Hi, we need our own facial waldo: a helmet a puppeteer wears that turns the movements of their face into signals for the servos in an animatronic head. Right now it takes three people on sliders to work one face, and their timing never quite matches. I want one performer driving it live, with nine channels: inner brow, outer brow and cheek on each side, upper lip, lower lip and jaw. We'd build ten a year. Each should cost us no more than €3,000, and there's no budget for big set-up costs.

It has to fit adults who measure 195 to 230 mm from crown to chin, and be re-set for the next performer in about 20 minutes with hand tools. They wear it for an hour under hot lights, sweating, so aim for 1,150 g on the head and no more than 0.6 N m pulling the nose down. It mustn't tug at the face: half a newton on the skin at most. Follow 20 mm of movement at brows and cheeks, 30 mm at the lips and 20 degrees at the jaw, in steps of 0.6 mm or finer at the skin. Somebody will yawn or shout against the end of the jaw's travel, so allow for 30 N down at the chin. Between shows it goes in our standard case, 460 x 400 x 330 mm clear inside.

It plugs into the rack we already have: 5 V, 1 W at most, over a 20-way ribbon (2 x 10 boxed header, 2.54 mm pitch). The rack has eight two-channel pulse counters and one 0 to 5 V input. We're a normal effects workshop with mills, lathes, welding, sheet metal, woodwork, printers, vacuum forming, a mould and foam room and an electronics bench. The usual suppliers do casting, moulding, plating, springs, cutting and circuit boards.

## Design

## What nine moving features ask for

- **Resolution.** With levers, the upper lip pad ends up farthest from its pivot, at up to 158 mm. Steps of 0.6 mm there need 2π × 158 / 0.6 = 1,655 counts a turn.
- **Travel.** The inner brow has the shortest reach, 96 mm. It needs 20 / 96 rad = 11.9°, so every lever gets 14°.
- **Shout.** With the chin cup lowest and forward, 30 N acts at up to 114 mm from the jaw pivot: 3.4 N m.
- **Width.** The case leaves 200 − 110 = 90 mm outside each temple plate for a folded cheek sensor.
- **Supply.** 1 W at 5 V is 200 mA for all nine sensors.

## Where the sensors stand

| Question | Chosen | Alternative, and why it loses |
|---|---|---|
| How to follow skin | Pivoted lever, light wire, glued pad | Sliding plungers: skin moves along the face, so they would lie across eyes and mouth |
| Eight pulse channels | 500-line encoders, 2,000 counts | 360 lines: 1,440 counts, 0.69 mm at the lip |
| Lower lip's carrier | Hoop that rides with the jaw | Hoop on the helmet: 25° of jaw at about 70 mm uses 30 mm of the lever's 34 |
| Fitting a new face | Slots, pivots and clamps | Brackets made for each performer: no 20-minute change |
| Shells | Powder-printed nylon | Moulding: tooling for ten a year breaks the cost aim |

Four brow units stand on a band across the forehead, and two cheek units on the temple plates. The upper lip unit stands on a hoop from the ear plates, the lower one on a hoop from the jaw links.

## One sensor unit, built eight times

A brass spindle runs in two 4 × 8 × 3 mm flanged bearings, with 5 mm between their centres, in one reamed bore. A wave washer preloads them, because play would show at the pad. The encoder sits on the housing's flange, and its two screws clamp both to a nylon bracket.

The lever is 3 mm brass tube with a 0.3 mm wall, soldered into the side of the hub. Incremental encoders need a known starting angle, so a light spring draws the lever onto the nose of a stop bar. The lever's tail meets the same bar at 14°. The spring's pull at the skin is under 0.2 N: about 1 N at 13.7 mm, over a reach of 96 mm or more.

The bracket is symmetrical end for end and serves both hands. Two hollows under the encoder save weight.

## Getting a pad onto any skin

Each unit has an aluminium wedge, a steel stem, a small block and a bracket with a 42 mm slot. The wedge turns on a stud, and on the brow band it also slides. A cone-point screw pushes on the stud's groove and draws the wedge onto its plate.

The last adjustment is a 0.8 mm bronze wire that slides and turns in the lever's sleeve. The inner brow's lever meets the forehead at a slant, so its wire has a hairpin that gives along the lever.

## Jaw: follow a whisper, survive a shout

Two acetal links are keyed to 6 mm pins, which turn in plastic bushes. Two springs pull at 6.9 N each, 42.5 mm from the pivot: 0.59 N m shut. The jaw assembly's weight takes an estimated 0.27 N m, or 0.36 N m with the hoop slid right out, and the rest keeps the cup on a talking chin. But that rest presses on the chin with at least (0.59 − 0.36) / 0.114 = 2.0 N. Before release the jaw assembly must be lighter and the springs softer, with a pull that can be set to the weight; whether the cup then follows speech and nods with no more than 0.5 N has to be tested.

A pin in a curved slot stops each link at 0 and 25°. Without help from the springs, each pin takes 3.43 / (2 × 0.023) = 75 N, 11 mm from its plate. In a 5.4 mm post with a 3 mm bore that is 825 N mm / 14 mm³ = 59 MPa, low for 7075-T6.

A Hall sensor reads a magnet in one pin and uses the rack's analogue input. Set to 30° full scale, it gives 5 × 25 / 30 = 4.2 V.

## Hoops that stay where they are put

Both hoops are 25.4 × 1.9 mm strip on edge. In 1.52 mm sheet they would have half the sideways stiffness (0.8³ = 0.51). One M5 clamp a side locks height, reach and swing. The upper hoop and its unit, about 143 g and no more than 0.30 m ahead, load the pair with under 0.43 N m. It isn't shown that the clamps still hold this once the acetal under them has crept: their grip must be measured warm before release.

## Keeping it on the head

The front shell slides 10 mm over the rear one. Foam pads line both, and a bought nape band with a dial tightens under the skull against the nose-down pull.

## Pieces and processes

| Pieces | Material | Process and what it asks |
|---|---|---|
| Shells, board cover, chin cup, brackets | PA12 | Powder printing; hollows open, to clear powder; shells painted |
| Hoops, brow band | 6061-T6 | Laser and brake; bends at three thicknesses; anodised |
| Temple plates, chin bar, square washers | 5052-H32 | Laser; chin bar also bent |
| Ear plates, jaw links | Acetal | Cut from sheet |
| Wedges, mount blocks | 6061-T6 | Cut from plate; sawn and milled bar |
| Bearing and pivot housings, sleeves | 6061-T6 | Turned; bores reamed in the housings |
| Spindles, clamp nuts | Brass C360 | Turned |
| Levers | Brass C260 | Sawn tube, cross-drilled |
| Pivot pins; studs; stems | Stainless 303; 11SMnPb30; 42CrMo4 | Turned; flats milled on pins and stems |
| Stop bars | ABS | Milled from sheet |
| Wires | Phosphor bronze | Bent |
| Springs | Spring steel | Coiled; jaw springs zinc-flake coated against sweat |
| Pads | Foam; resin on the skin | Cut, most curved warm; printed |
| Encoder labels | PET | Cut from sheet |
| Junction board | FR4 | Etched |

None of these needs a mould or press tool, which serves the cost aim. Encoders, bearings, bushes, Hall sensor, nape band, connectors and fasteners are bought.

## Nine leads and one trunk

The eight encoder leads are clipped to their brackets, and each has a loop for its unit's settings. With the jaw's lead they run through eyes inside the shell to a board at the rear. The board buffers the pulses onto the 20-way trunk, which is tied to the nape skirt. The jaw signal has its own ground.

## Order of assembly and service

1. Build the eight units on the bench. The spindle goes into the hub-side bearing first, with its inner ring backed; the second bearing follows.
2. Fit inserts, pads, board and nape band, then join the shells.
3. Assemble both jaw pivots on their temple plates; fit plates and brow band to the helmet. Thread the leads and plug them into the board before its cover goes on.
4. Put the helmet on, then add brow and cheek units, upper hoop, chin piece and lower hoop.
5. Plug the leads into the encoders, set the pads on the skin and calibrate.

A faulty unit comes off after its stem screw is backed out of the stem's neck and its lead is unplugged and unclipped.

## Check against the brief

| Target | Verdict |
|---|---|
| Nine channels, 20-way ribbon | Met in number: eight encoders for the pulse counters and one Hall sensor for the analogue input. 16 pulse lines, the jaw's signal and ground, and the supply's two make 20 ways; the rack's pin order must be asked for |
| Steps of 0.6 mm | Met on the eight pulse channels: 0.50 mm at the upper lip, the worst. The jaw's steps depend on the rack's input: to be tested |
| 20 mm brows and cheeks, 30 mm lips | Met along the pads' arcs: 23 mm at the inner brow, 34 mm at the lower lip |
| Jaw 20° | Met: 25° |
| 0.5 N on the skin | Missed at the chin: 2.0 N or more. At the glued pads to be tested; the inner brow's hairpin is closest, at an estimated 0.4 N |
| 30 N at the chin | To be tested: the stop pins hold by calculation, but their clinched joints, the lower clamps and the acetal links need proof |
| Crown to chin 195 to 230 mm | Met: about 185 to 240 mm |
| 20-minute change | To be tested |
| 1,150 g | Missed: about 1,310 g |
| 0.6 N m nose-down | Missed: an estimated 0.85 N m with the units parked |
| Case 460 × 400 × 330 mm | Met: about 415 × 360 × 290 mm parked |
| 5 V, 1 W | Not shown: 0.16 A, 0.8 W at the encoders' typical 17 mA, but their data sheet allows 40 mA, and 8 × 0.04 × 5 = 1.6 W. With 24 mA kept for the jaw sensor and the board, the smaller encoder must draw at most (200 − 24) / 8 = 22 mA |
| Hour of heat and sweat | To be tested; the bearings have shields and the encoders covers, and only the jaw sensor is potted. The lever springs and stud shims are bare steel, which sweat rusts, and must become stainless |
| €3,000 | Not costed: prices and workshop hours for a batch of ten have yet to be added up; printing, flat sheet, bar stock and repeated units serve it |

The eight sensor units, about 67 g each, are the largest share of the mass, and they stand far forward. Each is built round a full-size encoder, to use the rack's counters. Before release each must lose at least (1,310 − 1,150) / 8 = 20 g, with a smaller encoder that still suits the counters and a lighter bracket and mount. At the units' mean of about 0.13 m ahead, that takes only 0.16 × 9.81 × 0.13 = 0.20 N m off the nose-down pull, so to reach 0.6 N m the lip units must also stand farther back, on shorter levers with a wider swing. The model has none of these changes yet, nor those to the jaw: it still has the full-size encoders, the long lip levers, and the heavier jaw assembly with its 6.9 N springs. The thin wires also flex: the spring bends the upper lip's by about 2 to 4 mm, which calibration must absorb. Every setting relies on friction, and some units must be set in a fixed order so that their wires don't meet.

design.py (build123d, millimetres) builds the pieces and their assembly, and ends with product, the parts list, where each made piece names the folder of its shop programs. Part 1 of 3:

FILE: design.py
"""A helmet that reads brows, cheeks, lips and jaw for an animatronic face."""

import functools
import math

from build123d import *


# ---- Helmet, in its own frame: x toward the brow, z toward the crown
HELMET_TILT, HELMET_HEIGHT = 26, 200
WALL, REAR_WALL = 1.8, 1.5
FULLNESS, WIDEST_AT = 2.4, 0.43  # exponent of the plan, and where along it the shell is widest
# rows: height, rear, front, half width
SKIRT = [(-88, -134, 96, 81), (-64, -132, 97, 86), (-40, -129, 98, 90), (-17, -126, 99, 94)]
REAR_DOME = [(-10, -131, 100, 97), (6, -135, 100, 98), (24, -136, 98, 98), (46, -132, 90, 95), (67, -122, 76, 86),
             (86, -107, 52, 70), (100, -91, 20, 50), (108, -75, -10, 29), (111, -58, -33, 9)]
FRONT_DOME = [(-78, -135, 100, 86), (-46, -137, 103, 93), (-18, -138, 105, 99), (4, -139, 106, 101.5), (24, -140, 104, 101.5), (47, -136, 97, 98.5),
              (69, -126, 84, 90), (90, -110, 60, 74), (106, -92, 28, 54), (116, -72, -6, 30), (120, -49, -26, 9)]
SEAM_X, LAP = -31, 14  # the front shell's rear edge, and how far the rear shell reaches under it
SHELL_GAP = 0.3
SIZE_SLIDE = 10  # the front shell slides so far forward on the helmet screws, and the side bands spring out with it
SLIDE_PAD, T_NUT_NECK, T_NUT_FLANGE = 4, (7, 5.4, 3.5), (12, 1)  # the wall at the slide's slots, and the nuts that run in them
REAR_TRIM = [(SEAM_X + LAP, -4), (-39, -5), (-54, -17), (-56, -37), (-45, -62), (-45, -83), (-76, -80), (-150, -55)]
FRONT_TRIM = [(SEAM_X, -4), (-15, -4), (-14, -72), (28, -72), (42, -24), (52, -11), (120, -11)]
RIB_HALF, RIB_HIGH, RIB_FROM_Z = 21, 2.5, 66  # ridge along the rear shell's crown
RIB_LAND = 10  # under it, for the crown pad
# side band rows: x, outer face, lower edge, upper edge
SIDE_BAND = [(-78, 91, 0, 12), (-66, 97, -1, 26), (-48, 102, -1, 38), (-24, 105.5, -1, 44), (0, 105.5, -1, 46), (22, 102.5, -1, 45), (40, 98, 0, 43), (50, 94.5, 2, 39), (56, 90, 7, 33)]
SIDE_BAND_DEPTH, SIDE_BAND_CREST, SIDE_BAND_BEVEL = 16, 0.35, (8, 4.5)  # bevel under the band: height, depth
SIDE_BAND_RIM, SCREW_PAD_D = 5, 19  # the bands are hollow inside these
SHELL_SCREWS = [(-2, 100.6, 29, 6), (35, 94, 20, 17)]  # x, half width at the joint, height, toe-in
SHELL_SCREW_GRIP = 3
SCOOP = [(33, 46), (24, 35), (20, 19), (18, 3), (20, -13), (26, -25), (38, -29), (57, -23), (84, -6), (98, 14), (88, 30), (68, 39), (48, 46)]
SCOOP_DEPTH, SCOOP_LEAN = 3.5, 45
REAR_VENTS = [(-56, 95, 44, 13, 10), (-83, 89, 42, 11, 10), (-100, 77, 47, 8, 10)]  # x, y, z, length, height
VENT_TURNS = [98, 111, 128]
CROWN_VENT = (40, 52, 85, 53, 52, 9, 5)  # x, y, z, turn, rise, length, height
STRAP_HOLE = (-76, -29, 2.5)
TIE_EYE = (-129, -46)  # x, z inside the nape skirt; a cable tie holds the trunk here
# eyes that hold the leads to the wall, ahead of and above the ear: x, y, z, turn, rise, and the leads' slope
FRONT_EYES, REAR_EYES = [(15, 96, 2, 80, -3, 90), (-8, 96, 46, 85, 13, 0)], [(-68, 93.5, 26, 102, 3, 0), (-100, 80.5, 22, 126, 1, 0)]
EYE_OPENING, EYE_LONG, EYE_WALL = (14, 4.7), 5, 1.5  # a lead's plug passes
INSERT_D, INSERT_L, BOSS_D = 5, 6, 10  # heat-set inserts M4
SPACER_D, SPACER_L = 8, 16  # under the temple plates

# ---- Liner; but for the brow and ear pads
FOAM = 15
PAD_R, PAD_ARC, PAD_WIDE = 96, 36, 26
BROW_PAD_R, BROW_PAD_ARC, BROW_PAD_Z = 95, 126, (-20, 16)
BROW_PAD_X = 9.4
# pads: x, y, z of the outer face's middle, turn, rise
CROWN_PADS = [(-58, 0, 109, 180, 83.5), (16, 0, 109, 0, 73.5)]
SIDE_PADS = [(-62, 75, 76, 103, 40), (52.5, 56, 71, 48.5, 42.5), (-50.5, 91, -23.5, 96, -10)]
# the nape band hangs from a screw on each side; its dial draws it under the back of the skull
NAPE_ANCHOR, NAPE_DROP = (-34, 22), 49  # x, z; degrees below the rear
NAPE_R, NAPE_WIDE, NAPE_T = 87, 16, 1.5
NAPE_ARC, NAPE_FOAM = 100, 8
DIAL_BASE, DIAL = (36, 16, 5), (22, 5)

# ---- Sheet
SHEET, BAND_T, HOOP_T = 1.52, 1.21, 1.9  # 0.060, 0.048 and 0.075 inch
BEND_R, BAND_BEND_R, HOOP_BEND_R = 2, 4, 6  # band and hoops are of hard temper, which bends at three thicknesses

# ---- Brow band
BAND_FRONT, BAND_HALF, BAND_Z, BAND_CORNER_R = 110, 50, (-12, 64), 3
BAND_FACETS = [(35, 30), (34, 30)]  # length, bend
BAND_SCREWS_FRONT = [(0, 2), (0, 40)]  # y, z
BAND_SCREW_SIDE = (-28, -5)  # along the last facet, z
BAND_EDGE_BREAK = 0.3  # on both sides of the outline, slots and windows, which hands and leads meet
BAND_SLOT_Z = 0  # the brow wedges slide down to here
BAND_WINDOW = (19, 30, 22, 46, 6)  # y, z, width, height, corner; for the inner brows' leads, and for air

# ---- Side plates and jaw; x and z in the helmet's frame, y from the middle
LINK_Y, LINK_T = 96, 3
TEMPLE_Y = 108.5  # the lower clamps pass inside the temple plates
EAR_STANDOFF_D, EAR_STANDOFF_L = 5.4, 6
EAR_Y, EAR_T = TEMPLE_Y + EAR_STANDOFF_L, 4
TEMPLE_OUTLINE = [(-6, -5), (41, -5), (41, -34), (34, -84), (-10, -84), (-10, -114), (-34, -114), (-34, -22), (-6, -22)]
TEMPLE_SCREWS = [(1.5, -13), (30, -13), (15, -62)]
SQUARE_WASHER = (14, 15)
EAR_X, EAR_WIDE, EAR_Z = -22, 29, (-114, -20)
EAR_SCREW_Z, EAR_SLOT_Z = (-29, -107), (-98, -38)
SLOT, BOLT_NECK = 5.4, 5  # for M5 carriage bolts
EAR_SCREW_HEAD = 6.72  # countersunk, so that the hoop passes over it
PIVOT = (-8, -54)
JAW_RANGE = 25
STOP_R, STOP_ANGLE = 23, 266  # the stop pin about the pivot
STOP_PIN_D, STANDOFF_D, STANDOFF_L = 5.4, 4.2, 16
TEMPLE_WINDOW = (-22, -68, 9, 62)  # x, z, width, height
LEAD_HOLE, LEAD_HOLE_D, GROMMET = (-0.5, -31), 11, (14, 8, 1.8)  # grommet: flange, bore, flange thickness; a lead's plug passes
BROW_HOLE = (83, 52, 36, 35, 30, 30, 20)  # for the brow leads, and for air: x, y, z, turn, rise, length, height
LINK_OUTLINE = [(-18, -43), (3, -43), (7, -72), (24, -97), (38, -97), (38, -148), (29, -167), (6, -163), (-17, -135), (-31, -110)]
LINK_RADII = [9, 9, 6, 8, 2, 6, 8, 12, 20, 10]
LINK_SLOT_X, LINK_SLOT_Z = 13, (-156, -109)
JAW_SPRING_X, JAW_SPRING_Z, JAW_SPRING_D, JAW_HOOK_HOLE = 34.5, (-26, -101), 8, 2.2
PIN_D, PIN_FLAT, PIN_COLLAR, MAGNET = 6, 2, 10, (3, 2)
BUSH_OD, BUSH_L, BUSH_FLANGE = 8, 8, 12
PIVOT_BOSS_D, PIVOT_FLANGE, PIVOT_PCD, PIVOT_HOLE = 12, (22, 3), 17, 11.6  # the bush's housing, and the plate's hole for pin and clip
CLIP_GROOVE, CLIP_T = 5, 0.7  # DIN 6799
HALL_D, HALL_T, HALL_EAR, HALL_HOLLOW = 13, 4.2, (5, 2), (8, 1.4)  # the jaw's angle sensor

# ---- Hoops: x along the hoop from its clamp
HOOP_WIDE, HOOP_END_R = 25.4, 8
UPPER_CLAMP_Z, LOWER_CLAMP_Z = -81, -151
UPPER = dict(pitch=14.3, half=EAR_Y + EAR_T, rear=-60, slot=(-49, 21), first=38, facets=[(83, 12), (58, 24), (50, 30)], wedge=(2, -3), lead_z=0, swing=[-26, 17])
LOWER = dict(pitch=-1.8, half=LINK_Y + LINK_T, rear=-82, slot=(-70, 0), first=36, facets=[(34, 12), (52, 24), (34, 20)], wedge=(12, 0), lead_z=4, swing=[-23, 33])
WASHER_D, WASHER_T = 25, 1.5
NUT_D, NUT_T, NUT_CHAMFER, BOLT_L = 12.5, 5, 1, 12

# ---- Chin piece: the helmet's x and z, from the lower clamp
CHIN_REACH, CHIN_LEG_WIDE, CHIN_LEG_END = 22, 12, 5.5  # the legs' slots set the cup so far forward or back
CHIN_BAR_X, CHIN_BAR_Z, CHIN_BAR_WIDE = 30.5, -16, 14
CUP_R, CUP_ARC, CUP_LONG, CUP_WALL, CUP_Z = 32, 104, 26, 2.5, -6
CUP_SCREW_Y, CUP_BOSS_D, CUP_BOSS_X = 9, 8, 23
CHIN_FOAM, FOAM_LIP = 5, 1.5  # the foam overhangs the cup toward the throat

# ---- Sensor unit: z along the spindle, x along the lever, y away from the bracket's heel
BRACKET_L, BRACKET_T, BRACKET_HEEL, BRACKET_EDGE, BRACKET_H = 53, 4.8, 26.3, 15, 25.4
BRACKET_SLOT_Z, BRACKET_SLOT_L = 18.5, 42
BRACKET_POCKET, BRACKET_POCKET_R = (11, 0.5, 6, 14), 2.5  # x, y, width, length; two under the encoder save weight
BRACKET_CORE_X, BRACKET_CORE_Y, BRACKET_SKIN = (8, 25), (-6.5, 13.5), 1.2  # each pocket opens into a hollow between two skins, and lets its powder out
HOUSING_D, HOUSING_Z, HOUSING_FLANGE = 12, (-1.5, 5.3), 24  # the encoder stands on the flange, and its screws clamp both
BEARING_BORE, BEARING_OD, BEARING_W, BEARING_FLANGE = 4, 8, 3, (9.2, 0.6)  # two flanged ball bearings MF84
BALL_CIRCLE, BALL_D = 6, 1.2
BEARING_Z = (HOUSING_Z[0] - BEARING_FLANGE[1], HOUSING_Z[1] + BEARING_FLANGE[1])  # their outer faces
WAVE_WASHER = (6, 4.1, 0.4)  # as fitted; it preloads the pair
INSERT_M2 = (3, 2, 4)
SPINDLE_GROOVE, SPINDLE_CLIP_T = 3.2, 0.6  # DIN 6799
HUB_D, HUB_Z, SHOULDER_D, SHAFT_IN_ENCODER = 9.4, (6.4, 11.4), 5.2, 14
SHAFT_END = HOUSING_Z[0] - SHAFT_IN_ENCODER
HUB_TOP_D, HUB_TOP = 6.4, 17
BAR_FACE, BAR_W, BAR_H, BAR_TIP, BAR_NOSE = 7, 6.5, 8, 48, 6
BAR_SCREW_PITCH = 12.7
LEVER_D, LEVER_WALL, LEVER_OFFSET, LEVER_RANGE = 3, 0.3, 4, 14
LEVER_Z = BRACKET_T + BAR_H / 2
LEVER_TAIL = (BAR_FACE - (LEVER_OFFSET + LEVER_D / 2) * math.cos(math.radians(LEVER_RANGE))) / math.sin(math.radians(LEVER_RANGE))
SLEEVE_D, SLEEVE_L, SLEEVE_BORE_L = 5, 24, 17
WIRE_SCREW_Z, WIRE_SCREW_L = 19, 2  # the wire slides and turns in the sleeve, under a set screw
SLEEVE_TIP = {"Lever": 89, "Short lever": 80}  # from the spindle
WIRE_D, WIRE_HOLE = 0.8, 1
SKIN_PAD, SKIN_PAD_GRIP = (4.5, 2.6, 9), 5
SPRING_X, SPRING_D, SPRING_HOLE, POST_Y = BAR_SCREW_PITCH, 2.8, 4.5, -19
POST_D, POST_L, POST_HOLE = 2, 10, 1.95  # DIN 1469
ENCODER_W, ENCODER_L, ENCODER_H, ENCODER_PCD = 30, 41.1, 18.3, 19.05  # HEDS-5500
ENCODER_PITCH, ENCODER_PIN_Z, ENCODER_BAY = 2.54, -13, (6.8, 15.2, 8.8)
ENCODER_END = ENCODER_L - ENCODER_W / 2
LABEL_W, LABEL_END, LABEL_T = 25, 18, 0.3
LEAD_D, LEAD_LIFT, LOOP_R = 2, 2.2, 11  # a lead, its height in a clip, and its service loop
CHEEK_LOOP = (27, 87, 24, 72)  # inside the front shell, above the first eye: x, y, z, turn
# The inner brow's lever meets the forehead at a slant, so its wire has a hairpin to the side, which gives along the lever
# wires, from their tails inside the levers: straight lengths, with a bend's angle (negative the other way) and radius between them
WIRES = {"Upper lip wire": [32, (5, 30), 43], "Lower lip wire": [76, (88, 2), 12], "Cheek wire": [37, (80, 12), 36],
         "Outer brow wire": [35, (102, 12), 47], "Inner brow wire": [50, (90, 4), 20, (-180, 4), 28, (30, 4), 6]}

# ---- Unit mounts
WEDGE_W = 9.53  # 3/8 inch plate
WEDGE_TOE, WEDGE_HEEL, WEDGE_SLOPE = -7, 17, 33
WEDGE_ENTRY, WEDGE_APEX_X, WEDGE_CORNER = (3, 15.5), 15, (20, 21.5)
WEDGE_TEETH, WEDGE_TOOTH_R = 5, 1.7
WEDGE_HOLLOW = (12.7, 5.5, 17)  # x, diameter, depth; drilled from the sole to save weight
# a cone-point screw in the wedge's toe bears on the flank of the stud's groove, and so draws the wedge onto its plate
STUD_D, STUD_L, STUD_HEAD, STUD_SLOT = 5, 8.5, (10, 1.2), 5.2
STUD_ROOT, STUD_GROOVE, STUD_ROOT_W, STUD_SHIM = 2.6, 5.5, 0.8, 0.5
CONE_Z, CONE_L, CONE_TIP = 4.2, 6, 0.4
STEM_D, STEM_GRIP, STEM_REACH = 3, 8.5, 12.5
STEM_NECK, STEM_NECK_W, SET_SCREW_AT, SET_SCREW_L = 2.5, 3, 4.5, 4  # the set screw stands in the neck, so a slack stem can't drop out
EYE_D, EYE_T, EYE_CHAMFER, EYE_HOLE = 7.8, 3, 1.8, 3.2
BLOCK_L, BLOCK_W, BLOCK_T = 19, 12.7, 9.5  # bar of 1/2 x 3/8 inch
BLOCK_END, BLOCK_REBATE, BLOCK_SCREW_X = -4.5, 5, 10.5  # from the stem's eye

# ---- From parked to the display head's face. So set, and with their levers at half travel, all pads lie on the skin and the cup under the chin;
# the pads then travel up and down, within 30 degrees. The mounts' other clamps stay as drawn
AIMS = {"upper lip": {"block": 10, "wire.slide": 12}, "lower lip": {"wire.slide": 9},
        "inner brow": {"wedge": -43, "block": 52, "bracket": 20, "wire.slide": -29, "wire.turn": 128},
        "outer brow": {"wedge": -34, "stem": -37, "block": 35, "bracket": -26, "wire.slide": -14, "wire.turn": -193},
        "cheek": {"wedge": -64, "block": 28, "heel": 47, "bracket": -33, "wire.slide": -11, "wire.turn": 70}}
HOOP_AIMS = {"upper clamp": -12, "upper hoop.turn": 14, "lower clamp": 30, "chin": -3}
# The parts that swing, from stop to stop; and the parts that are set first, to make room for another's whole range
SWINGS = {"upper lip": {"block": [-38, 10]}, "lower lip": {}, "inner brow": {"block": [-34, 64]},
          "outer brow": {"stem": [-90, 90], "block": [-50, 37], "wire": [-210, 40]},
          "cheek": {"wedge": [-80, 5], "block": [-30, 38], "heel": [-24, 78], "wire": [-120, 104]}}
SET_FIRST = {"upper lip": {}, "lower lip": {}, "inner brow": {"block": "lever wire.slide bracket wedge", "bracket": "lever", "wire": "lever bracket"},
             "outer brow": {"wedge": "wire.slide bracket", "stem": "wire.slide bracket", "block": "lever wire.slide bracket", "wire": "lever bracket stem"},
             "cheek": {"bracket": "lever heel", "heel": "lever wire.slide bracket block", "block": "wire.slide bracket heel", "wedge": "wire.slide bracket heel"}}

# ---- Junction board, in the rear bulge
BOARD_X, BOARD_Z, BOARD_SIZE, BOARD_T = -119, 22, (70, 56), 1.2
BOARD_HOLES, BOARD_HOLE_D = (46, 48), 3.2
SOCKET, SOCKET_PITCH = (8.2, 4.2, 4.3), 10  # JST GH: width, depth, height
TRUNK = (33, 9, 9)  # 2 x 10 boxed header
OCCIPUT_PAD, OCCIPUT_FOAM = (36, 40), 10
COVER_HIGH, COVER_T = 10.5, 1.2

# ---- Display head
NECK = [(73, 0), (78, 9), (77, 18), (67, 26), (55, 35), (46, 49), (43, 64), (44, 80), (47, 100), (48, 130)]
NECK_X = -3
FACE = [(100, -20, 66, 24), (106, -40, 78, 42), (118, -50, 83, 54), (138, -60, 80, 62), (162, -66, 77, 68), (188, -66, 74, 70), (212, -60, 75, 68), (232, -40, 60, 50)]
SKULL = [(-62, -50, 20, 36), (-50, -70, 52, 58), (-32, -85, 72, 72), (-10, -89, 84, 79), (14, -91.5, 88, 81), (40, -91, 80, 79), (62, -86, 62, 69), (80, -73, 42, 52), (91, -58, 22, 32), (96, -34, -2, 10)]
NOSE = [(150, 66, 82, 12), (156, 62, 90, 16), (164, 62, 92, 14), (180, 62, 84, 10), (200, 60, 76, 7)]

PENNY_WASHER = (9, 3.2, 0.8)  # ISO 7093, M3
CLEAR = {2: 2.2, 3: 3.4, 4: 4.8}  # holes for screws; wide for M4, which go into the printed shell
BOTTOM, TOP = (Align.CENTER, Align.CENTER, Align.MIN), (Align.CENTER, Align.CENTER, Align.MAX)
FAR = 200


def sin(degrees):
    return math.sin(math.radians(degrees))


def cos(degrees):
    return math.cos(math.radians(degrees))


# ================================================================ places

HELMET = Pos(0, 0, HELMET_HEIGHT) * Rot(0, -HELMET_TILT, 0)
SIDES = (-1, 1)  # the wearer's right, then left
FLIP = Rot(180, 0, 0)


def outward(side, x, y, z):
    """A place on the helmet's side, with z pointing away from the head."""
    return Pos(x, side * y, z) * Rot(-90 * side, 0, 0)


def plate_at(side, y, thickness):
    """Lays a flat piece, drawn in the helmet's x and z, on either side with its inner face at y."""
    return HELMET * Pos(0, side * y + (side > 0) * thickness, 0) * Rot(90, 0, 0)


def facing(x, y, z, turn, rise=0):
    """A place with z along the direction given by turn from the front and rise, and x level."""
    return Pos(x, y, z) * Rot(0, 0, turn + 90) * Rot(90 - rise, 0, 0)


def shell_screw_places():
    return [facing(x, s * y, z, s * (90 - toe)) for s in SIDES for x, y, z, toe in SHELL_SCREWS]


def corners(start, heading, facets, way):
    """The corners of a bent strip's inner face."""
    points = [start]
    for length, bend in facets:
        heading += way * bend
        points.append((points[-1][0] + length * cos(heading), points[-1][1] + length * sin(heading)))
    return points


def hoop_path(hoop):
    half = [(hoop["rear"], hoop["half"]), *corners((hoop["first"], hoop["half"]), 0, hoop["facets"], -1)]
    return [(x, -y) for x, y in half] + half[::-1]


def band_path():
    half = corners((BAND_FRONT, BAND_HALF), 90, BAND_FACETS, 1)
    return [(x, -y) for x, y in half[::-1]] + half


def chin_bar_path():
    half, rear = LINK_Y - SHEET, -CHIN_REACH - CHIN_LEG_END
    return [(rear, -half), (CHIN_BAR_X, -half), (CHIN_BAR_X, half), (rear, half)]


def eye_place(side, x, y, z, turn, rise, slope):
    """On the shell's inner wall: z points out, the leads run rearward along x, and y counts their lanes."""
    return facing(x, side * y, z, side * turn, rise) * Rot(0, 0, 90 - side * (90 - slope))


def band_side(side, along, z):
    """A place on the inner face of the band's last facet, measured from its bend."""
    (x, y), turn = band_path()[-2], sum(bend for _, bend in BAND_FACETS)
    return facing(x + along * sin(turn), side * (y - along * cos(turn)), z, side * turn)


def band_screw_places():
    return [*(facing(BAND_FRONT, y, z, 0) for y, z in BAND_SCREWS_FRONT), *(band_side(s, *BAND_SCREW_SIDE) for s in SIDES)]


def temple_screw_places(y):
    return [outward(s, x, y, z) for s in SIDES for x, z in TEMPLE_SCREWS]


def about_pivot(radius, angle):
    return PIVOT[0] + radius * cos(angle), PIVOT[1] + radius * sin(angle)


UPPER_AT = HELMET * Pos(EAR_X, 0, UPPER_CLAMP_Z) * Rot(0, HELMET_TILT - UPPER["pitch"], 0)
LOWER_AT = HELMET * Pos(LINK_SLOT_X, 0, LOWER_CLAMP_Z) * Rot(0, HELMET_TILT - LOWER["pitch"], 0)
CHIN_AT = HELMET * Pos(LINK_SLOT_X, 0, LOWER_CLAMP_Z)
CUP_AT = Pos(0, 0, CUP_Z) * Rot(0, HELMET_TILT, 0)  # the middle of the chin pad's face, level with the chin's underside
NAPE_AT = facing(NAPE_ANCHOR[0], 0, NAPE_ANCHOR[1], 180, -NAPE_DROP)
NAPE_SCREWS = [outward(s, NAPE_ANCHOR[0], NAPE_R + NAPE_T, NAPE_ANCHOR[1]) * FLIP for s in SIDES]
BOARD_AT = facing(BOARD_X, 0, BOARD_Z, 0)
BOARD_SCREWS = [(i * BOARD_HOLES[0] / 2, j * BOARD_HOLES[1] / 2) for i in (-1, 1) for j in (-1, 1)]

INNER_BROW_WEDGE = (40, 48)  # y and z on the band's front
OUTER_BROW_WEDGE = (-19, 42)  # along the last facet, z
CHEEK_WEDGE = (26, -30)  # x and z on the temple plate


def band_wedge_places():
    """For the inner brows, then the outer brows."""
    return [*(facing(BAND_FRONT, s * INNER_BROW_WEDGE[0], INNER_BROW_WEDGE[1], 0) for s in SIDES), *(band_side(s, *OUTER_BROW_WEDGE) for s in SIDES)]


def hoop_wedge(hoop):
    return facing(hoop_path(hoop)[len(hoop["facets"]) + 1][0], *hoop["wedge"], 0)


def on_facet(hoop, k, share):
    """A place for the lead inside a hoop's right half: k counts the facets from the front, x runs rearward, and z inward."""
    bends = [Vector(*p, hoop["lead_z"]) for p in hoop_path(hoop)[len(hoop["facets"]) + 1:0:-1]]
    a, b = bends[k:k + 2]
    return Location(Plane(a + (b - a) * share, b - a, (b - a).cross(Vector(0, 0, 1))))


class Unit:
    """One sensor on its mount. seat: the wedge's stud on the inner face of its plate; turn: the wedge about that stud; twist: the stem in the wedge;
    tilt: the block on the stem's eye; spin and slide: the bracket on the block; hand: which way the lever points;
    bare: the wire's straight length outside the sleeve; roll: the wire about the lever."""

    def __init__(self, kind, side, body, seat, plate, turn, twist, tilt, spin, slide, hand, bare, roll, arm="Lever"):
        self.name, self.wire = (f"{SIDE_NAME[side]} {kind}" if side else kind), f"{kind.capitalize()} wire"
        self.kind, self.body, self.seat, self.slide, self.hand, self.bare, self.arm = kind, body, seat, slide, hand, bare, arm
        self.way = -side or 1  # a left unit mirrors the right one
        shim = STUD_SHIM * (plate == BAND_T)
        self.wedge = seat * Pos(0, 0, plate) * Rot(0, 0, turn)
        self.stud = seat * Pos(0, 0, -shim)
        cone_tip = STUD_ROOT / 2 + CONE_Z + plate + shim - STUD_GROOVE + CONE_TIP / 2
        self.cone = self.wedge * Pos(-cone_tip - CONE_L, 0, CONE_Z) * Rot(0, -90, 0)
        self.mouth = self.wedge * WEDGE_MOUTH
        self.set_screw = self.mouth * Pos(0, 0, -SET_SCREW_AT) * Rot(90 * self.way * (1 if kind == "cheek" else -1), 0, 0) * Pos(0, 0, STEM_NECK / 2 + SET_SCREW_L)
        self.eye = self.mouth * Pos(0, 0, STEM_REACH) * Rot(0, 0, twist)
        self.block = self.eye * Rot(0, -tilt, 0) * Rot(90 - 90 * self.way, 0, 0)
        self.eye_screw = self.block * Rot(-90, 0, 0) * Pos(0, 0, EYE_T / 2)
        self.heel = self.eye * Rot(0, -tilt, 0) * Pos(BLOCK_SCREW_X, 0, BLOCK_T / 2)
        self.at = self.heel * Rot(0, 0, spin) * Rot(90, 0, 0) * Pos(-slide, BRACKET_HEEL, -BRACKET_SLOT_Z)
        self.clip = self.at * Pos(-hand * (BRACKET_L / 2 - 5), 5 - BRACKET_HEEL) * Rot(0, 0, 45 * hand - 90) * FLIP
        self.bearings = [self.at * Pos(0, 0, BEARING_Z[0]), self.at * Pos(0, 0, BEARING_Z[1]) * FLIP]
        self.encoder = self.at * Pos(0, 0, HOUSING_Z[0]) * Rot(0, 0, 90 - 90 * hand)
        self.bar = self.at * Pos(0, -BAR_FACE - BAR_W / 2, LEVER_Z) * Rot(0, 90 - 90 * hand, 0)
        self.lever = self.at * Pos(0, -LEVER_OFFSET, LEVER_Z) * Rot(0, 90 * hand, 0)
        self.sleeve = self.lever * Pos(0, 0, SLEEVE_TIP[arm] - SLEEVE_L)
        self.wire_screw = self.sleeve * WIRE_SCREW * Pos(0, 0, WIRE_D / 2 + WIRE_SCREW_L)
        self.tail = WIRES[self.wire][0] - bare
        self.wire_at = self.sleeve * Pos(0, 0, SLEEVE_L - self.tail) * Rot(0, 0, roll)
        self.pad = self.wire_at * wire_end(WIRES[self.wire]) * Pos(0, 0, -SKIN_PAD_GRIP)
        self.spring = self.at * Pos(hand * SPRING_X, -LEVER_OFFSET - LEVER_D / 2, LEVER_Z) * Rot(90, 0, 0)


def wire_end(steps):
    place = Pos()
    for step in steps:
        if isinstance(step, tuple):
            centre = math.copysign(step[1], step[0])
            place *= Pos(centre, 0, 0) * Rot(0, step[0], 0) * Pos(-centre, 0, 0)
        else:
            place *= Pos(0, 0, step)
    return place


WEDGE_MOUTH = Pos(WEDGE_ENTRY[0], 0, WEDGE_ENTRY[1]) * Rot(0, -WEDGE_SLOPE, 0)
WIRE_SCREW = Pos(0, 0, WIRE_SCREW_Z) * Rot(-90, 0, 0)
SIDE_NAME = {-1: "right", 1: "left"}
# As drawn, the brow and cheek units are parked clear of the face, so that the helmet can go on and off
UNITS = [
    Unit("upper lip", 0, "upper hoop", UPPER_AT * hoop_wedge(UPPER), HOOP_T, 90, 0, 66, 0, -5.5, -1, 7, 270),
    Unit("lower lip", 0, "lower hoop", LOWER_AT * hoop_wedge(LOWER), HOOP_T, -90, 0, 57, 180, -7, 1, 41, 270),
    *(Unit("inner brow", s, "helmet", HELMET * band_wedge_places()[s > 0], BAND_T, 90, 0, 0, 90 - 90 * s, s, -s, 29, 90 + 90 * s, "Short lever") for s in SIDES),
    *(Unit("outer brow", s, "helmet", HELMET * band_wedge_places()[2 + (s > 0)], BAND_T, 90 - s * 29, s * 55, 15, 90 + s * 31, -s * 7, s, 15, 90 - s * 18) for s in SIDES),
    *(Unit("cheek", s, "helmet", HELMET * outward(s, CHEEK_WEDGE[0], TEMPLE_Y, CHEEK_WEDGE[1]), SHEET, s * 143, s * 81, 55, 90 + s * 65, -s * 14, s, 12, 90 - s * 37) for s in SIDES),
]


# ================================================================ helmet

def oval(centre, along, ahead, behind, across, left, right, fullness, seam):
    """A closed, full oval with four half sizes along two directions. The spline starts at the angle seam."""
    points = []
    for k in range(24):
        c, s = cos(seam + 15 * k), sin(seam + 15 * k)
        r = (abs(c) ** fullness + abs(s) ** fullness) ** (-1 / fullness)
        points.append(centre + along * (r * c * (ahead if c > 0 else behind)) + across * (r * s * (left if s > 0 else right)))
    return Wire([Edge.make_spline(points, periodic=True, parameters=list(range(25)))])


def plan(row, seam, fullness=FULLNESS):
    z, rear, front, half = row
    widest = rear + WIDEST_AT * (front - rear)
    return oval(Vector(widest, 0, z), Vector(1, 0, 0), front - widest, widest - rear, Vector(0, 1, 0), half, half, fullness, seam)


def grown(rows, by):
    """The rows of a surface that lies so far outside the given one."""
    out = []
    for k, (z, rear, front, half) in enumerate(rows):
        a, b = rows[max(k - 1, 0)], rows[min(k + 1, len(rows) - 1)]
        lean = [way * (a[i] - b[i]) / (b[0] - a[0]) for i, way in ((1, -1), (2, 1), (3, 1))]
        rise = by * lean[2] / math.hypot(1, lean[2])
        more = [by * math.hypot(1, t) - rise * t for t in lean]
        out.append((z + rise, rear - more[0], front + more[1], half + more[2]))
    return out


@functools.cache
def rear_body(by):
    """Nape skirt, the step under the bulge, and the dome."""
    skirt, dome = ([plan(row, 0) for row in grown(rows, by)] for rows in (SKIRT, REAR_DOME))
    return Solid.make_loft(skirt).fuse(Solid.make_loft([skirt[-1], dome[0]], ruled=True), Solid.make_loft(dome))


@functools.cache
def front_body(by):
    return Solid.make_loft([plan(row, 180) for row in grown(FRONT_DOME, by)])


def side_band(side, wall=0, rim=0):
    """With wall and rim, the hollow inside it."""
    half, low = SIDE_BAND_DEPTH / 2, SIDE_BAND_CREST
    rows = [(x, y - wall, z0 + 1.4 * rim, z1 - 0.6 * rim) for x, y, z0, z1 in (SIDE_BAND[1:-1] if wall else SIDE_BAND)]
    return Solid.make_loft([oval(Vector(x, side * (y - half), z0 + low * (z1 - z0)), Vector(0, side, 0), half, half,
                                 Vector(0, 0, 1), (1 - low) * (z1 - z0), low * (z1 - z0), 3, 180) for x, y, z0, z1 in rows])


def band_bevel(side):
    """The cutter of the flat that runs along a side band's lower edge."""
    high, deep = SIDE_BAND_BEVEL
    section = [(0.25 * deep, 1.25 * high), (-1.5 * deep, -0.5 * high), (0.25 * deep, -0.5 * high)]
    rows = [(SIDE_BAND[0][0] - 2, *SIDE_BAND[0][1:]), *SIDE_BAND[1:-1], (SIDE_BAND[-1][0] + 2, *SIDE_BAND[-1][1:])]
    return Solid.make_loft([Wire.make_polygon([(x, side * (y + out), z0 + up) for out, up in section]) for x, y, z0, _ in rows])


def scoop(side, by):
    """The flared cutter of a brow scoop."""
    middle = Vector(*(sum(v) / len(SCOOP) for v in zip(*SCOOP)))
    across, out = Vector(0, -side * sin(SCOOP_LEAN), cos(SCOOP_LEAN)), Vector(0, side * cos(SCOOP_LEAN), sin(SCOOP_LEAN))
    rims = []
    for height, flare in ((40, -16), (115, 6)):
        points = [Vector(p) + (Vector(p) - middle).normalized() * (flare + by) for p in SCOOP]
        rims.append(Wire([Edge.make_spline([Vector(p.X, 0, 0) + across * p.Y + out * height for p in points], periodic=True, parameters=list(range(len(SCOOP) + 1)))]))
    return Solid.make_loft(rims, ruled=True)


def side_view(points, radii):
    """A prism through the helmet from side to side, with rounded corners."""
    with BuildPart() as prism:
        with BuildSketch(Plane.XZ) as outline:
            Polygon(*points, align=None)
            for point, radius in zip(points, radii):
                if radius:
                    fillet(outline.vertices().sort_by_distance(point)[0], radius)
        extrude(amount=FAR, both=True)
    return prism.part


def joint_plan():
    """The room between the side bands, seen from above: flat where each screw clamps."""
    (x0, y0, _, toe0), (x1, y1, _, toe1) = SHELL_SCREWS
    t0, t1 = math.tan(math.radians(toe0)), math.tan(math.radians(toe1))
    knee = (y1 - y0 + t1 * x1 - t0 * x0) / (t1 - t0)
    widest = max(row[3] for row in FRONT_DOME) + 3 * SHELL_GAP
    half = [(SEAM_X - SHELL_GAP, widest), (x0 - (widest - y0) / t0, widest), (knee, y0 - t0 * (knee - x0)), (BAND_FRONT, y1 - t1 * (BAND_FRONT - x1))]
    with BuildPart() as room:
        with BuildSketch():
            Polygon(*((x, -y) for x, y in half), *half[::-1], align=None)
        extrude(amount=FAR, both=True)
    return room.part


def lead_eyes(rows):
    wide, high = EYE_OPENING
    with BuildPart() as eyes:
        with Locations(*(eye_place(s, *row) * Pos(0, 0, EYE_WALL / 2) for s in SIDES for row in rows)):
            Box(EYE_LONG, wide + 2 * EYE_WALL, high + 1.5 * EYE_WALL, align=TOP)
            Box(EYE_LONG, wide, high + EYE_WALL / 2, align=TOP, mode=Mode.SUBTRACT)
    return eyes.part


@functools.cache
def make_rear_shell():
    edge = SEAM_X + LAP
    with BuildPart() as ridge:
        add(rear_body(RIB_HIGH))
        add(side_view([(-FAR, RIB_FROM_Z), (SEAM_X - SHELL_GAP, RIB_FROM_Z), (SEAM_X - SHELL_GAP, FAR), (-FAR, FAR)], []), mode=Mode.INTERSECT)
        Box(2 * FAR, 2 * RIB_HALF, 2 * FAR, mode=Mode.INTERSECT)
    with BuildPart() as channels:  # keep the wall even under the ridge
        Box(2 * FAR, 2 * (RIB_HALF - REAR_WALL), 2 * FAR)
        Box(2 * FAR, RIB_LAND, 2 * FAR, mode=Mode.SUBTRACT)
        add(side_view([(-FAR, RIB_FROM_Z + 3), (SEAM_X - 3, RIB_FROM_Z + 3), (SEAM_X - 3, FAR), (-FAR, FAR)], []), mode=Mode.INTERSECT)
        add(rear_body(RIB_HIGH - REAR_WALL), mode=Mode.INTERSECT)
    with BuildPart() as hollows:
        add([side_band(s, WALL, SIDE_BAND_RIM) for s in SIDES])
        with Locations(*shell_screw_places()):
            Cylinder(SCREW_PAD_D / 2, 2 * SIDE_BAND_DEPTH, mode=Mode.SUBTRACT)
        split(bisect_by=Plane.YZ.offset(SEAM_X + 2))
    with BuildPart() as bands:
        add([side_band(s) for s in SIDES])
        add([band_bevel(s) for s in SIDES], mode=Mode.SUBTRACT)
        add(hollows.part, mode=Mode.SUBTRACT)
        add(joint_plan(), mode=Mode.SUBTRACT)
        with Locations(*(p * Pos(0, 0, SHELL_SCREW_GRIP) for p in shell_screw_places())):
            Cylinder(7.2, 6, align=BOTTOM, mode=Mode.SUBTRACT)
            Cylinder(2.25, 12, mode=Mode.SUBTRACT)
    with BuildPart() as shell:
        add(rear_body(0))
        add(side_view([*REAR_TRIM, (-150, FAR), (edge, FAR)], [0, 22, 22, 30, 20, 9, 60]), mode=Mode.INTERSECT)
        add(ridge.part)
        add(bands.part)
        add(rear_body(-REAR_WALL), mode=Mode.SUBTRACT)
        add(channels.part, mode=Mode.SUBTRACT)
        with Locations((TIE_EYE[0], 0, TIE_EYE[1])):
            Box(5.5, 6, 9, align=(Align.MIN, Align.CENTER, Align.CENTER))
        with Locations((TIE_EYE[0] + 2.5, 0, TIE_EYE[1])):
            Box(2, 6, 4.5, mode=Mode.SUBTRACT)
        add(lead_eyes(REAR_EYES))
        with BuildPart(mode=Mode.PRIVATE) as posts:  # carry the junction board and the nape band
            with Locations(*(BOARD_AT * Pos(x, y) for x, y in BOARD_SCREWS), *NAPE_SCREWS):
                Cylinder(3.5, 25, align=TOP)
                Cylinder(2, 5, align=TOP, mode=Mode.SUBTRACT)
                Cylinder(1.7, 8, align=TOP, mode=Mode.SUBTRACT)
            add(rear_body(-REAR_WALL / 2), mode=Mode.INTERSECT)
        add(posts.part)
        for s in SIDES:
            for (x, y, z, long, high), turn in zip(REAR_VENTS, VENT_TURNS):
                with BuildSketch(Plane(facing(x, s * y, z, s * turn, 12))):
                    RectangleRounded(long, high, 1)
                extrude(amount=18, both=True, mode=Mode.SUBTRACT)
        with Locations(outward(1, STRAP_HOLE[0], 0, STRAP_HOLE[1])):
            Cylinder(STRAP_HOLE[2] / 2, 2 * FAR, mode=Mode.SUBTRACT)
    return shell.part


@functools.cache
def make_front_shell():
    with BuildPart() as room:
        add(front_body(-WALL))
        for s in SIDES:
            add(scoop(s, WALL) - front_body(-WALL - SCOOP_DEPTH), mode=Mode.SUBTRACT)
        split(bisect_by=Plane.YZ.offset(SEAM_X + WALL))
    seats = temple_screw_places(TEMPLE_Y - SPACER_L)
    slides = [p * Pos(math.copysign(SIZE_SLIDE / 2, p.position.Y), 0) for p in shell_screw_places()]
    with BuildPart() as bosses:
        with Locations(*seats, *band_screw_places()):
            Cylinder(BOSS_D / 2, 22, align=TOP)
        add(front_body(-WALL / 2), mode=Mode.SUBTRACT)
        with BuildPart(mode=Mode.PRIVATE) as wells:
            with Locations(*(p * Pos(0, 0, -1.5) for p in seats)):
                Cylinder(SPACER_D / 2 + 2, SPACER_L, align=BOTTOM)
            add(front_body(-WALL / 3), mode=Mode.INTERSECT)
        add(wells.part)
        with Locations(*seats, *band_screw_places()):
            Cylinder(BOSS_D / 2 - 0.5, INSERT_L + 1.5, align=TOP)
        with BuildSketch(*(Plane(p) for p in slides)):
            SlotCenterToCenter(SIZE_SLIDE, T_NUT_FLANGE[0] + 1)
        extrude(amount=-SLIDE_PAD)
    with BuildPart() as shell:
        add(front_body(0))
        add(side_view([*FRONT_TRIM, (120, FAR), (SEAM_X, FAR)], [0, 9, 8, 10, 20, 16]), mode=Mode.INTERSECT)
        for s in SIDES:
            add(scoop(s, 0) - front_body(-SCOOP_DEPTH), mode=Mode.SUBTRACT)
        add(room.part, mode=Mode.SUBTRACT)
        add(rear_body(SHELL_GAP) & side_view([(-FAR, -FAR), (SEAM_X + 2 * WALL, -FAR), (SEAM_X + 2 * WALL, FAR), (-FAR, FAR)], []), mode=Mode.SUBTRACT)
        add(bosses.part)
        add(lead_eyes(FRONT_EYES))
        with Locations(*seats, *band_screw_places()):
            Cylinder(INSERT_D / 2, 26, align=TOP, mode=Mode.SUBTRACT)
        with Locations(*seats):
            Cylinder(SPACER_D / 2 + 0.3, SPACER_L, align=BOTTOM, mode=Mode.SUBTRACT)
        with Locations(*slides):
            Box(SIZE_SLIDE + T_NUT_NECK[0] + 0.4, T_NUT_NECK[1] + 0.4, 4 * SLIDE_PAD, mode=Mode.SUBTRACT)
        with Locations(*shell_screw_places()):
            Cylinder(BOSS_D, 3, align=BOTTOM, mode=Mode.SUBTRACT)
        for s in SIDES:
            with Locations(outward(s, LEAD_HOLE[0], LINK_Y, LEAD_HOLE[1])):
                Cylinder(LEAD_HOLE_D / 2, 24, mode=Mode.SUBTRACT)
            for x, y, z, turn, rise, long, high in (CROWN_VENT, BROW_HOLE):
                with BuildSketch(Plane(facing(x, s * y, z, s * turn, rise))):
                    RectangleRounded(long, high, 0.3 * high)
                extrude(amount=15, both=True, mode=Mode.SUBTRACT)
    return shell.part


@functools.cache
def make_display_head():
    with BuildPart() as head:
        with BuildSketch(Plane.XZ.move(Pos(NECK_X, 0, 0))):
            with BuildLine():
                Spline(*NECK)
                Polyline(NECK[-1], (0, NECK[-1][1]), (0, 0), NECK[0])
            make_face()
        revolve(axis=Axis((NECK_X, 0, 0), (0, 0, 1)))
        add(Solid.make_loft([plan(row, 180, 2.1) for row in FACE]))
        add(HELMET * Solid.make_loft([plan(row, 180, 2.3) for row in SKULL]))
        add(Solid.make_loft([plan(row, 180, 2) for row in NOSE]))
    return head.part


def curved_pad(radius, arc, wide, thick):
    """Foam bent about y; the origin is the middle of its outer face, and z points out."""
    with BuildPart() as pad:
        with BuildSketch(Plane(Pos(0, 0, -radius) * Rot(0, -arc / 2, 0) * Rot(0, 90, 0))):
            with Locations((thick / 2 - radius, 0)):
                Rectangle(thick, wide)
        revolve(axis=Axis((0, 0, -radius), (0, 1, 0)), revolution_arc=arc)
    return pad.part


LINER_PAD, BROW_PAD = (PAD_R, PAD_ARC, PAD_WIDE, FOAM), (BROW_PAD_R, BROW_PAD_ARC, BROW_PAD_Z[1] - BROW_PAD_Z[0], FOAM)
CHIN_PAD, NAPE_PAD = (CUP_R, CUP_ARC, CUP_LONG, CHIN_FOAM), (NAPE_R, NAPE_ARC, NAPE_WIDE, NAPE_FOAM)


def make_liner_pad():
    return curved_pad(*LINER_PAD)


def make_brow_pad():
    return curved_pad(*BROW_PAD)


def make_occiput_pad():
    with BuildPart() as pad:
        with BuildSketch():
            RectangleRounded(*OCCIPUT_PAD, 6)
        extrude(amount=OCCIPUT_FOAM)
    return pad.part


def make_nape_pad():
    return curved_pad(*NAPE_PAD)


def make_junction_board():
    with BuildPart() as board:
        with BuildSketch():
            Rectangle(*BOARD_SIZE)
            with Locations(*BOARD_SCREWS):
                Circle(BOARD_HOLE_D / 2, mode=Mode.SUBTRACT)
        extrude(amount=BOARD_T)
    return board.part


def make_board_cover():
    with BuildPart() as cover:
        with BuildSketch(Plane.XY.offset(COVER_HIGH)):
            RectangleRounded(BOARD_SIZE[0] - 12, BOARD_SIZE[1], 4)
        extrude(amount=COVER_T)
        with Locations((0, BOARD_SIZE[1] / 2 - COVER_T / 2, 3)):
            Box(BOARD_HOLES[0] - 10, COVER_T, COVER_HIGH - 3, align=BOTTOM)
        with Locations(*BOARD_SCREWS):
            Cylinder(4.2, COVER_HIGH, align=BOTTOM)
            Hole(1.7, 2 * COVER_HIGH)
        with Locations(*((x, y, 2) for x, y in BOARD_SCREWS)):
            Cylinder(3.25, 2 * COVER_HIGH, align=BOTTOM, mode=Mode.SUBTRACT)
    return cover.part


# ================================================================ plates and hoops

def bent_strip(path, thickness, bend_r, low, high):
    """A strip whose inner face follows the path, from height low to high."""
    points = [Vector(p) for p in path]
    normals = [(b - a).normalized().cross(Vector(0, 0, 1)) for a, b in zip(points, points[1:])]
    mitres = [normals[0], *((a + b) / (1 + a.dot(b)) for a, b in zip(normals, normals[1:])), normals[-1]]
    outer = [p + m * thickness for p, m in zip(points, mitres)]
    with BuildPart() as strip:
        with BuildSketch(Plane.XY.offset(low)) as section:
            Polygon(*outer, *points[::-1], align=None)
            for line, radius in ((points, bend_r), (outer, bend_r + thickness)):
                fillet([section.vertices().sort_by_distance(p)[0] for p in line[1:-1]], radius)
        extrude(amount=high - low)
    return strip.part


def hoop(size):
    with BuildPart() as part:
        add(bent_strip(hoop_path(size), HOOP_T, HOOP_BEND_R, -HOOP_WIDE / 2, HOOP_WIDE / 2))
        fillet(part.edges().filter_by(Axis.Y).group_by(Axis.X)[0], HOOP_END_R)
        with BuildSketch(Plane.XZ):
            with Locations((sum(size["slot"]) / 2, 0)):
                SlotCenterToCenter(size["slot"][1] - size["slot"][0], SLOT)
        extrude(amount=FAR, both=True, mode=Mode.SUBTRACT)
        with Locations(hoop_wedge(size)):
            Hole(STUD_SLOT / 2, 5)
    return part.part


def make_upper_hoop():
    return hoop(UPPER)


def make_lower_hoop():
    return hoop(LOWER)


def make_brow_band():
    def through_sheet(edge):
        return abs(edge.length - BAND_T) < 0.01

    with BuildPart() as band:
        add(bent_strip(band_path(), BAND_T, BAND_BEND_R, *BAND_Z))
        fillet(band.edges().filter_by(through_sheet).group_by(Axis.X)[0], BAND_CORNER_R)
        for place in band_wedge_places():
            with BuildSketch(Plane(place)):
                add(band_slot(place))
            extrude(amount=3, both=True, mode=Mode.SUBTRACT)
        with BuildSketch(Plane.YZ.offset(BAND_FRONT)):
            with Locations(*((s * BAND_WINDOW[0], BAND_WINDOW[1]) for s in SIDES)):
                RectangleRounded(*BAND_WINDOW[2:])
        extrude(amount=BAND_T, mode=Mode.SUBTRACT)
        cut_faces = band.faces().filter_by(lambda face: any(map(through_sheet, face.edges())))
        chamfer(cut_faces.edges().filter_by(through_sheet, reverse=True), BAND_EDGE_BREAK)
        with Locations(*band_screw_places()):
            Hole(CLEAR[4] / 2, 3)
    return band.part


def band_slot(place):
    """From a parked wedge's stud downward."""
    drop = place.position.Z - BAND_SLOT_Z
    with BuildSketch() as slot:
        with Locations((0, -drop / 2)):
            SlotCenterToCenter(drop, STUD_SLOT, rotation=90)
    return slot.sketch


def chin_leg(front):
    """The chin bar from the side, up to x = front: the slotted leg, and the crank that takes the bar under the chin's tip."""
    half, end, top, low = CHIN_LEG_WIDE / 2, CHIN_REACH + CHIN_LEG_END, CHIN_BAR_Z + CHIN_BAR_WIDE / 2, CHIN_BAR_Z - CHIN_BAR_WIDE / 2
    outline = [(-end, half), (-end, -half), (end - 24, -half), (end - 8, low), (front, low), (front, top), (end, top), (end, half)]
    with BuildSketch() as leg:
        Polygon(*outline, align=None)
        for k, radius in ((0, 4), (1, 4), (2, 4), (3, 4), (7, 4)):
            fillet(leg.vertices().sort_by_distance(outline[k])[0], radius)
        SlotCenterToCenter(2 * CHIN_REACH, SLOT, mode=Mode.SUBTRACT)  # takes the bolt's square neck
    return leg.sketch


def make_chin_bar():
    with BuildPart() as bar:
        add(bent_strip(chin_bar_path(), SHEET, BEND_R, CHIN_BAR_Z - CHIN_BAR_WIDE, CHIN_LEG_WIDE))
        with BuildSketch(Plane.XZ):
            add(chin_leg(CHIN_BAR_X + 2 * SHEET))
        extrude(amount=FAR, both=True, mode=Mode.INTERSECT)
        with Locations(*cup_screw_places()):
            Hole(CLEAR[3] / 2, 3)
    return bar.part


def cup_screw_places():
    return [facing(CHIN_BAR_X, s * CUP_SCREW_Y, CHIN_BAR_Z, 0) for s in SIDES]


def make_chin_cup():
    half, rear, long = CUP_SCREW_Y + 5, -CUP_LONG / 2, 2 * CHIN_BAR_X
    with BuildPart() as bosses:  # for the screws; they stand on the cup
        with Locations(*cup_screw_places()):
            Cylinder(CUP_BOSS_D / 2, CHIN_BAR_X, align=TOP)
            Box(CUP_BOSS_D, CUP_R, CHIN_BAR_X, align=(Align.CENTER, Align.MAX, Align.MAX))
        with Locations(CUP_AT * Pos(CUP_BOSS_X, 0, CUP_R - CHIN_FOAM) * Rot(0, 90, 0)):
            Cylinder(CUP_R + CUP_WALL / 2, long, align=BOTTOM, mode=Mode.INTERSECT)
    with BuildPart() as cup:
        with Locations(CUP_AT * Pos(rear + FOAM_LIP + long / 2, 0, -CHIN_FOAM - CUP_WALL) * Rot(180, 0, 90)):
            add(curved_pad(CUP_R + CUP_WALL, CUP_ARC + 6, long, CUP_WALL))
        with BuildSketch(Plane(CUP_AT)):  # it narrows from the pad to the bar
            Polygon((rear, -CUP_R), (-rear, -CUP_R), (CUP_LONG, -half), (long, -half), (long, half), (CUP_LONG, half), (-rear, CUP_R), (rear, CUP_R), align=None)
        extrude(amount=CUP_R, both=True, mode=Mode.INTERSECT)
        split(bisect_by=Plane.YZ.offset(CHIN_BAR_X), keep=Keep.BOTTOM)
        with BuildSketch(Plane.YZ.offset(CHIN_BAR_X)):
            with Locations((0, CHIN_BAR_Z - 4.5)):
                RectangleRounded(2 * half + 2, 19, 2)
        extrude(amount=-CUP_WALL)
        add(bosses.part)
        with Locations(*cup_screw_places()):
            Cylinder(2, 5, align=TOP, mode=Mode.SUBTRACT)
            Cylinder(1.7, 7.5, align=TOP, mode=Mode.SUBTRACT)
    return cup.part


def make_chin_pad():
    return curved_pad(*CHIN_PAD)


STOP_AT = about_pivot(STOP_R, STOP_ANGLE)
PIVOT_SCREWS = [about_pivot(PIVOT_PCD / 2, angle) for angle in (90, 270)]
SPRING_POST_AT = (JAW_SPRING_X, JAW_SPRING_Z[0])
EAR_SCREWS = [(EAR_X, z) for z in EAR_SCREW_Z]
CLINCHED = [(EAR_STANDOFF_D, EAR_SCREWS), (STOP_PIN_D, [STOP_AT]), (STANDOFF_D, [SPRING_POST_AT])]


def make_temple_plate():
    with BuildPart() as plate:
        with BuildSketch() as blank:
            Polygon(*TEMPLE_OUTLINE[::-1], align=None)
            fillet(blank.vertices(), 3)
            with Locations(TEMPLE_WINDOW[:2]):
                SlotOverall(TEMPLE_WINDOW[3], TEMPLE_WINDOW[2], rotation=90, mode=Mode.SUBTRACT)
        extrude(amount=SHEET)
        for d, spots in ((CLEAR[4], TEMPLE_SCREWS), *CLINCHED, (PIVOT_HOLE, [PIVOT]), (CLEAR[2], PIVOT_SCREWS), (STUD_SLOT, [CHEEK_WEDGE]), (LEAD_HOLE_D, [LEAD_HOLE])):
            with Locations(*spots):
                Hole(d / 2, 2 * SHEET)
    return plate.part


def make_square_washer():
    with BuildPart() as washer:
        with BuildSketch():
            RectangleRounded(*SQUARE_WASHER, 1.5)
            Circle(2.25, mode=Mode.SUBTRACT)
        extrude(amount=SHEET)
    return washer.part

def make_ear_plate():
    with BuildPart() as plate:
        with BuildSketch():
            with Locations((0, sum(EAR_Z) / 2)):
                RectangleRounded(EAR_WIDE, EAR_Z[1] - EAR_Z[0], 5)
            with Locations((0, sum(EAR_SLOT_Z) / 2)):
                SlotCenterToCenter(EAR_SLOT_Z[1] - EAR_SLOT_Z[0], SLOT, rotation=90, mode=Mode.SUBTRACT)
        extrude(amount=EAR_T)
        with Locations(*((0, z, EAR_T) for z in EAR_SCREW_Z)):
            CounterSinkHole(CLEAR[3] / 2, EAR_SCREW_HEAD / 2, counter_sink_angle=90)
    return plate.part


def make_jaw_link():
    play = 0.2  # beside the stop pin; at the slot's ends it touches
    short = math.degrees(play / STOP_R)
    with BuildPart() as link:
        with BuildSketch() as blank:
            Polygon(*LINK_OUTLINE[::-1], align=None)
            for point, radius in zip(LINK_OUTLINE, LINK_RADII):
                fillet(blank.vertices().sort_by_distance(point)[0], radius)
            with Locations((LINK_SLOT_X, sum(LINK_SLOT_Z) / 2)):
                SlotCenterToCenter(LINK_SLOT_Z[1] - LINK_SLOT_Z[0], SLOT, rotation=90, mode=Mode.SUBTRACT)
            with BuildLine(mode=Mode.PRIVATE) as way:
                CenterArc(PIVOT, STOP_R, STOP_ANGLE + short, JAW_RANGE - 2 * short)
            SlotArc(way.edge(), STOP_PIN_D + 2 * play, mode=Mode.SUBTRACT)
            with Locations((JAW_SPRING_X, JAW_SPRING_Z[1])):
                Circle(JAW_HOOK_HOLE / 2, mode=Mode.SUBTRACT)
            with BuildSketch(mode=Mode.SUBTRACT):  # a D, which keys the pivot pin
                with Locations(PIVOT):
                    Circle(PIN_D / 2 + 0.05)
                with Locations((PIVOT[0] + PIN_FLAT + 0.05, PIVOT[1])):
                    Rectangle(PIN_D, PIN_D, align=(Align.MIN, Align.CENTER), mode=Mode.SUBTRACT)
        extrude(amount=LINK_T)
    return link.part


def turned(profile):
    """A solid of revolution about z from (radius, z) points."""
    with BuildPart() as part:
        with BuildSketch(Plane.XZ):
            Polygon(*profile, align=None)
        revolve(axis=Axis.Z)
    return part.part


# the pivot pin, from the link's inner face outward
PIN_START, PIN_JOURNAL, PIN_GROOVE = 0.2, TEMPLE_Y - LINK_Y - BUSH_L - 0.1, TEMPLE_Y - LINK_Y + 0.05
PIN_END, PIN_THREAD, PIN_DRILL = PIN_GROOVE + 2.4, 6, 7.5
PIN_R, CLIP_SLOT = PIN_D / 2 - 0.02, CLIP_T + 0.1
PIN_PROFILE = [(PIN_R - 0.3, PIN_START), (PIN_R, PIN_START + 0.3), (PIN_R, LINK_T), (PIN_COLLAR / 2, LINK_T), (PIN_COLLAR / 2, PIN_JOURNAL), (PIN_R, PIN_JOURNAL),
               (PIN_R, PIN_GROOVE), (CLIP_GROOVE / 2, PIN_GROOVE), (CLIP_GROOVE / 2, PIN_GROOVE + CLIP_SLOT), (PIN_R, PIN_GROOVE + CLIP_SLOT),
               (PIN_R, PIN_END - 0.3), (PIN_R - 0.3, PIN_END)]
MAGNET_SEAT = MAGNET[0] + 0.1


def make_pivot_pin():
    with BuildPart() as pin:
        add(turned([(0, PIN_START), *PIN_PROFILE, (0, PIN_END)]))
        with Locations((0, 0, PIN_START)):
            Cylinder(1.5, PIN_THREAD, align=BOTTOM, mode=Mode.SUBTRACT)
            Cylinder(1.25, PIN_DRILL, align=BOTTOM, mode=Mode.SUBTRACT)
        with Locations((PIN_FLAT + PIN_D / 2, 0, LINK_T)):  # the link's D drives on this flat
            Box(PIN_D, PIN_D, LINK_T, align=TOP, mode=Mode.SUBTRACT)
        with Locations((0, 0, PIN_END)):
            Cylinder(MAGNET_SEAT / 2, MAGNET[1], align=TOP, mode=Mode.SUBTRACT)
    return pin.part


# the bush's housing, from the temple plate inward
LEAD_IN = 0.3
PIVOT_HOUSING_PROFILE = [(PIVOT_FLANGE[0] / 2, 0), (PIVOT_FLANGE[0] / 2, PIVOT_FLANGE[1]), (PIVOT_BOSS_D / 2, PIVOT_FLANGE[1]),
                         (PIVOT_BOSS_D / 2, BUSH_L - 1 - LEAD_IN), (PIVOT_BOSS_D / 2 - LEAD_IN, BUSH_L - 1)]
PIVOT_TAPS = [(0, s * PIVOT_PCD / 2) for s in SIDES]


def make_pivot_housing():
    with BuildPart() as housing:
        add(turned([(0, 0), *PIVOT_HOUSING_PROFILE, (0, BUSH_L - 1)]))
        Hole(BUSH_OD / 2, 2 * BUSH_L)
        chamfer(housing.edges().filter_by(GeomType.CIRCLE).group_by(SortBy.RADIUS)[0].sort_by(Axis.Z)[-1], LEAD_IN)
        with Locations(*PIVOT_TAPS):
            Hole(1, 2 * PIVOT_FLANGE[1])
    return housing.part


def make_clamp_nut():
    with BuildPart() as nut:
        Cylinder(NUT_D / 2, NUT_T, align=BOTTOM)
        chamfer(nut.edges().filter_by(GeomType.CIRCLE).sort_by(Axis.Z)[-1], NUT_CHAMFER)
        Hole(2.5, 2 * NUT_T)
    return nut.part


HOOK_PLAY = 0.25
JAW_SPRING_Y = TEMPLE_Y + SHEET - STANDOFF_L + JAW_SPRING_D / 2 + HOOK_PLAY  # beside the screw that keeps it on its post
JAW_SPRING_TOP = JAW_SPRING_Z[0] - STANDOFF_D / 2 - HOOK_PLAY
JAW_SPRING_L = JAW_SPRING_TOP - LINK_OUTLINE[4][1] - HOOK_PLAY
# Each pulls with 6.9 N when the jaw is shut and 11.7 N when it is open: 0.58 and 0.8 N m for the pair. The jaw's weight takes 0.27 N m,
# or 0.36 with the hoop slid right out; the rest keeps the cup on a talking chin.
JAW_SPRING = dict(wire=0.8, outer=JAW_SPRING_D, active_coils=38, free_length=45, fitted_length=JAW_SPRING_L)
LEVER_SPRING_L = -POST_Y - POST_D / 2 - LEVER_OFFSET - LEVER_D / 2
LEVER_SPRING = dict(wire=0.25, outer=SPRING_D, active_coils=17, free_length=8.5, fitted_length=LEVER_SPRING_L)


def tube(outside, inside, length, align=BOTTOM):
    with BuildPart() as part:
        Cylinder(outside / 2, length, align=align)
        Hole(inside / 2, 2 * length)
    return part.part


def make_jaw_spring():
    return tube(JAW_SPRING_D, JAW_SPRING_D - 2 * JAW_SPRING["wire"], JAW_SPRING_L)


def make_lever_spring():
    return tube(SPRING_D, SPRING_D - 2 * LEVER_SPRING["wire"], LEVER_SPRING_L)


# ================================================================ sensor unit

BAR_SCREW_X = [(k - 1.5) * BAR_SCREW_PITCH for k in range(4)]
ENCODER_SCREWS = [(0, s * ENCODER_PCD / 2) for s in SIDES]
BAR_SCREWS = [(x, -BAR_FACE - BAR_W / 2) for x in BAR_SCREW_X]
POST_HOLES = [(s * SPRING_X, POST_Y) for s in SIDES]
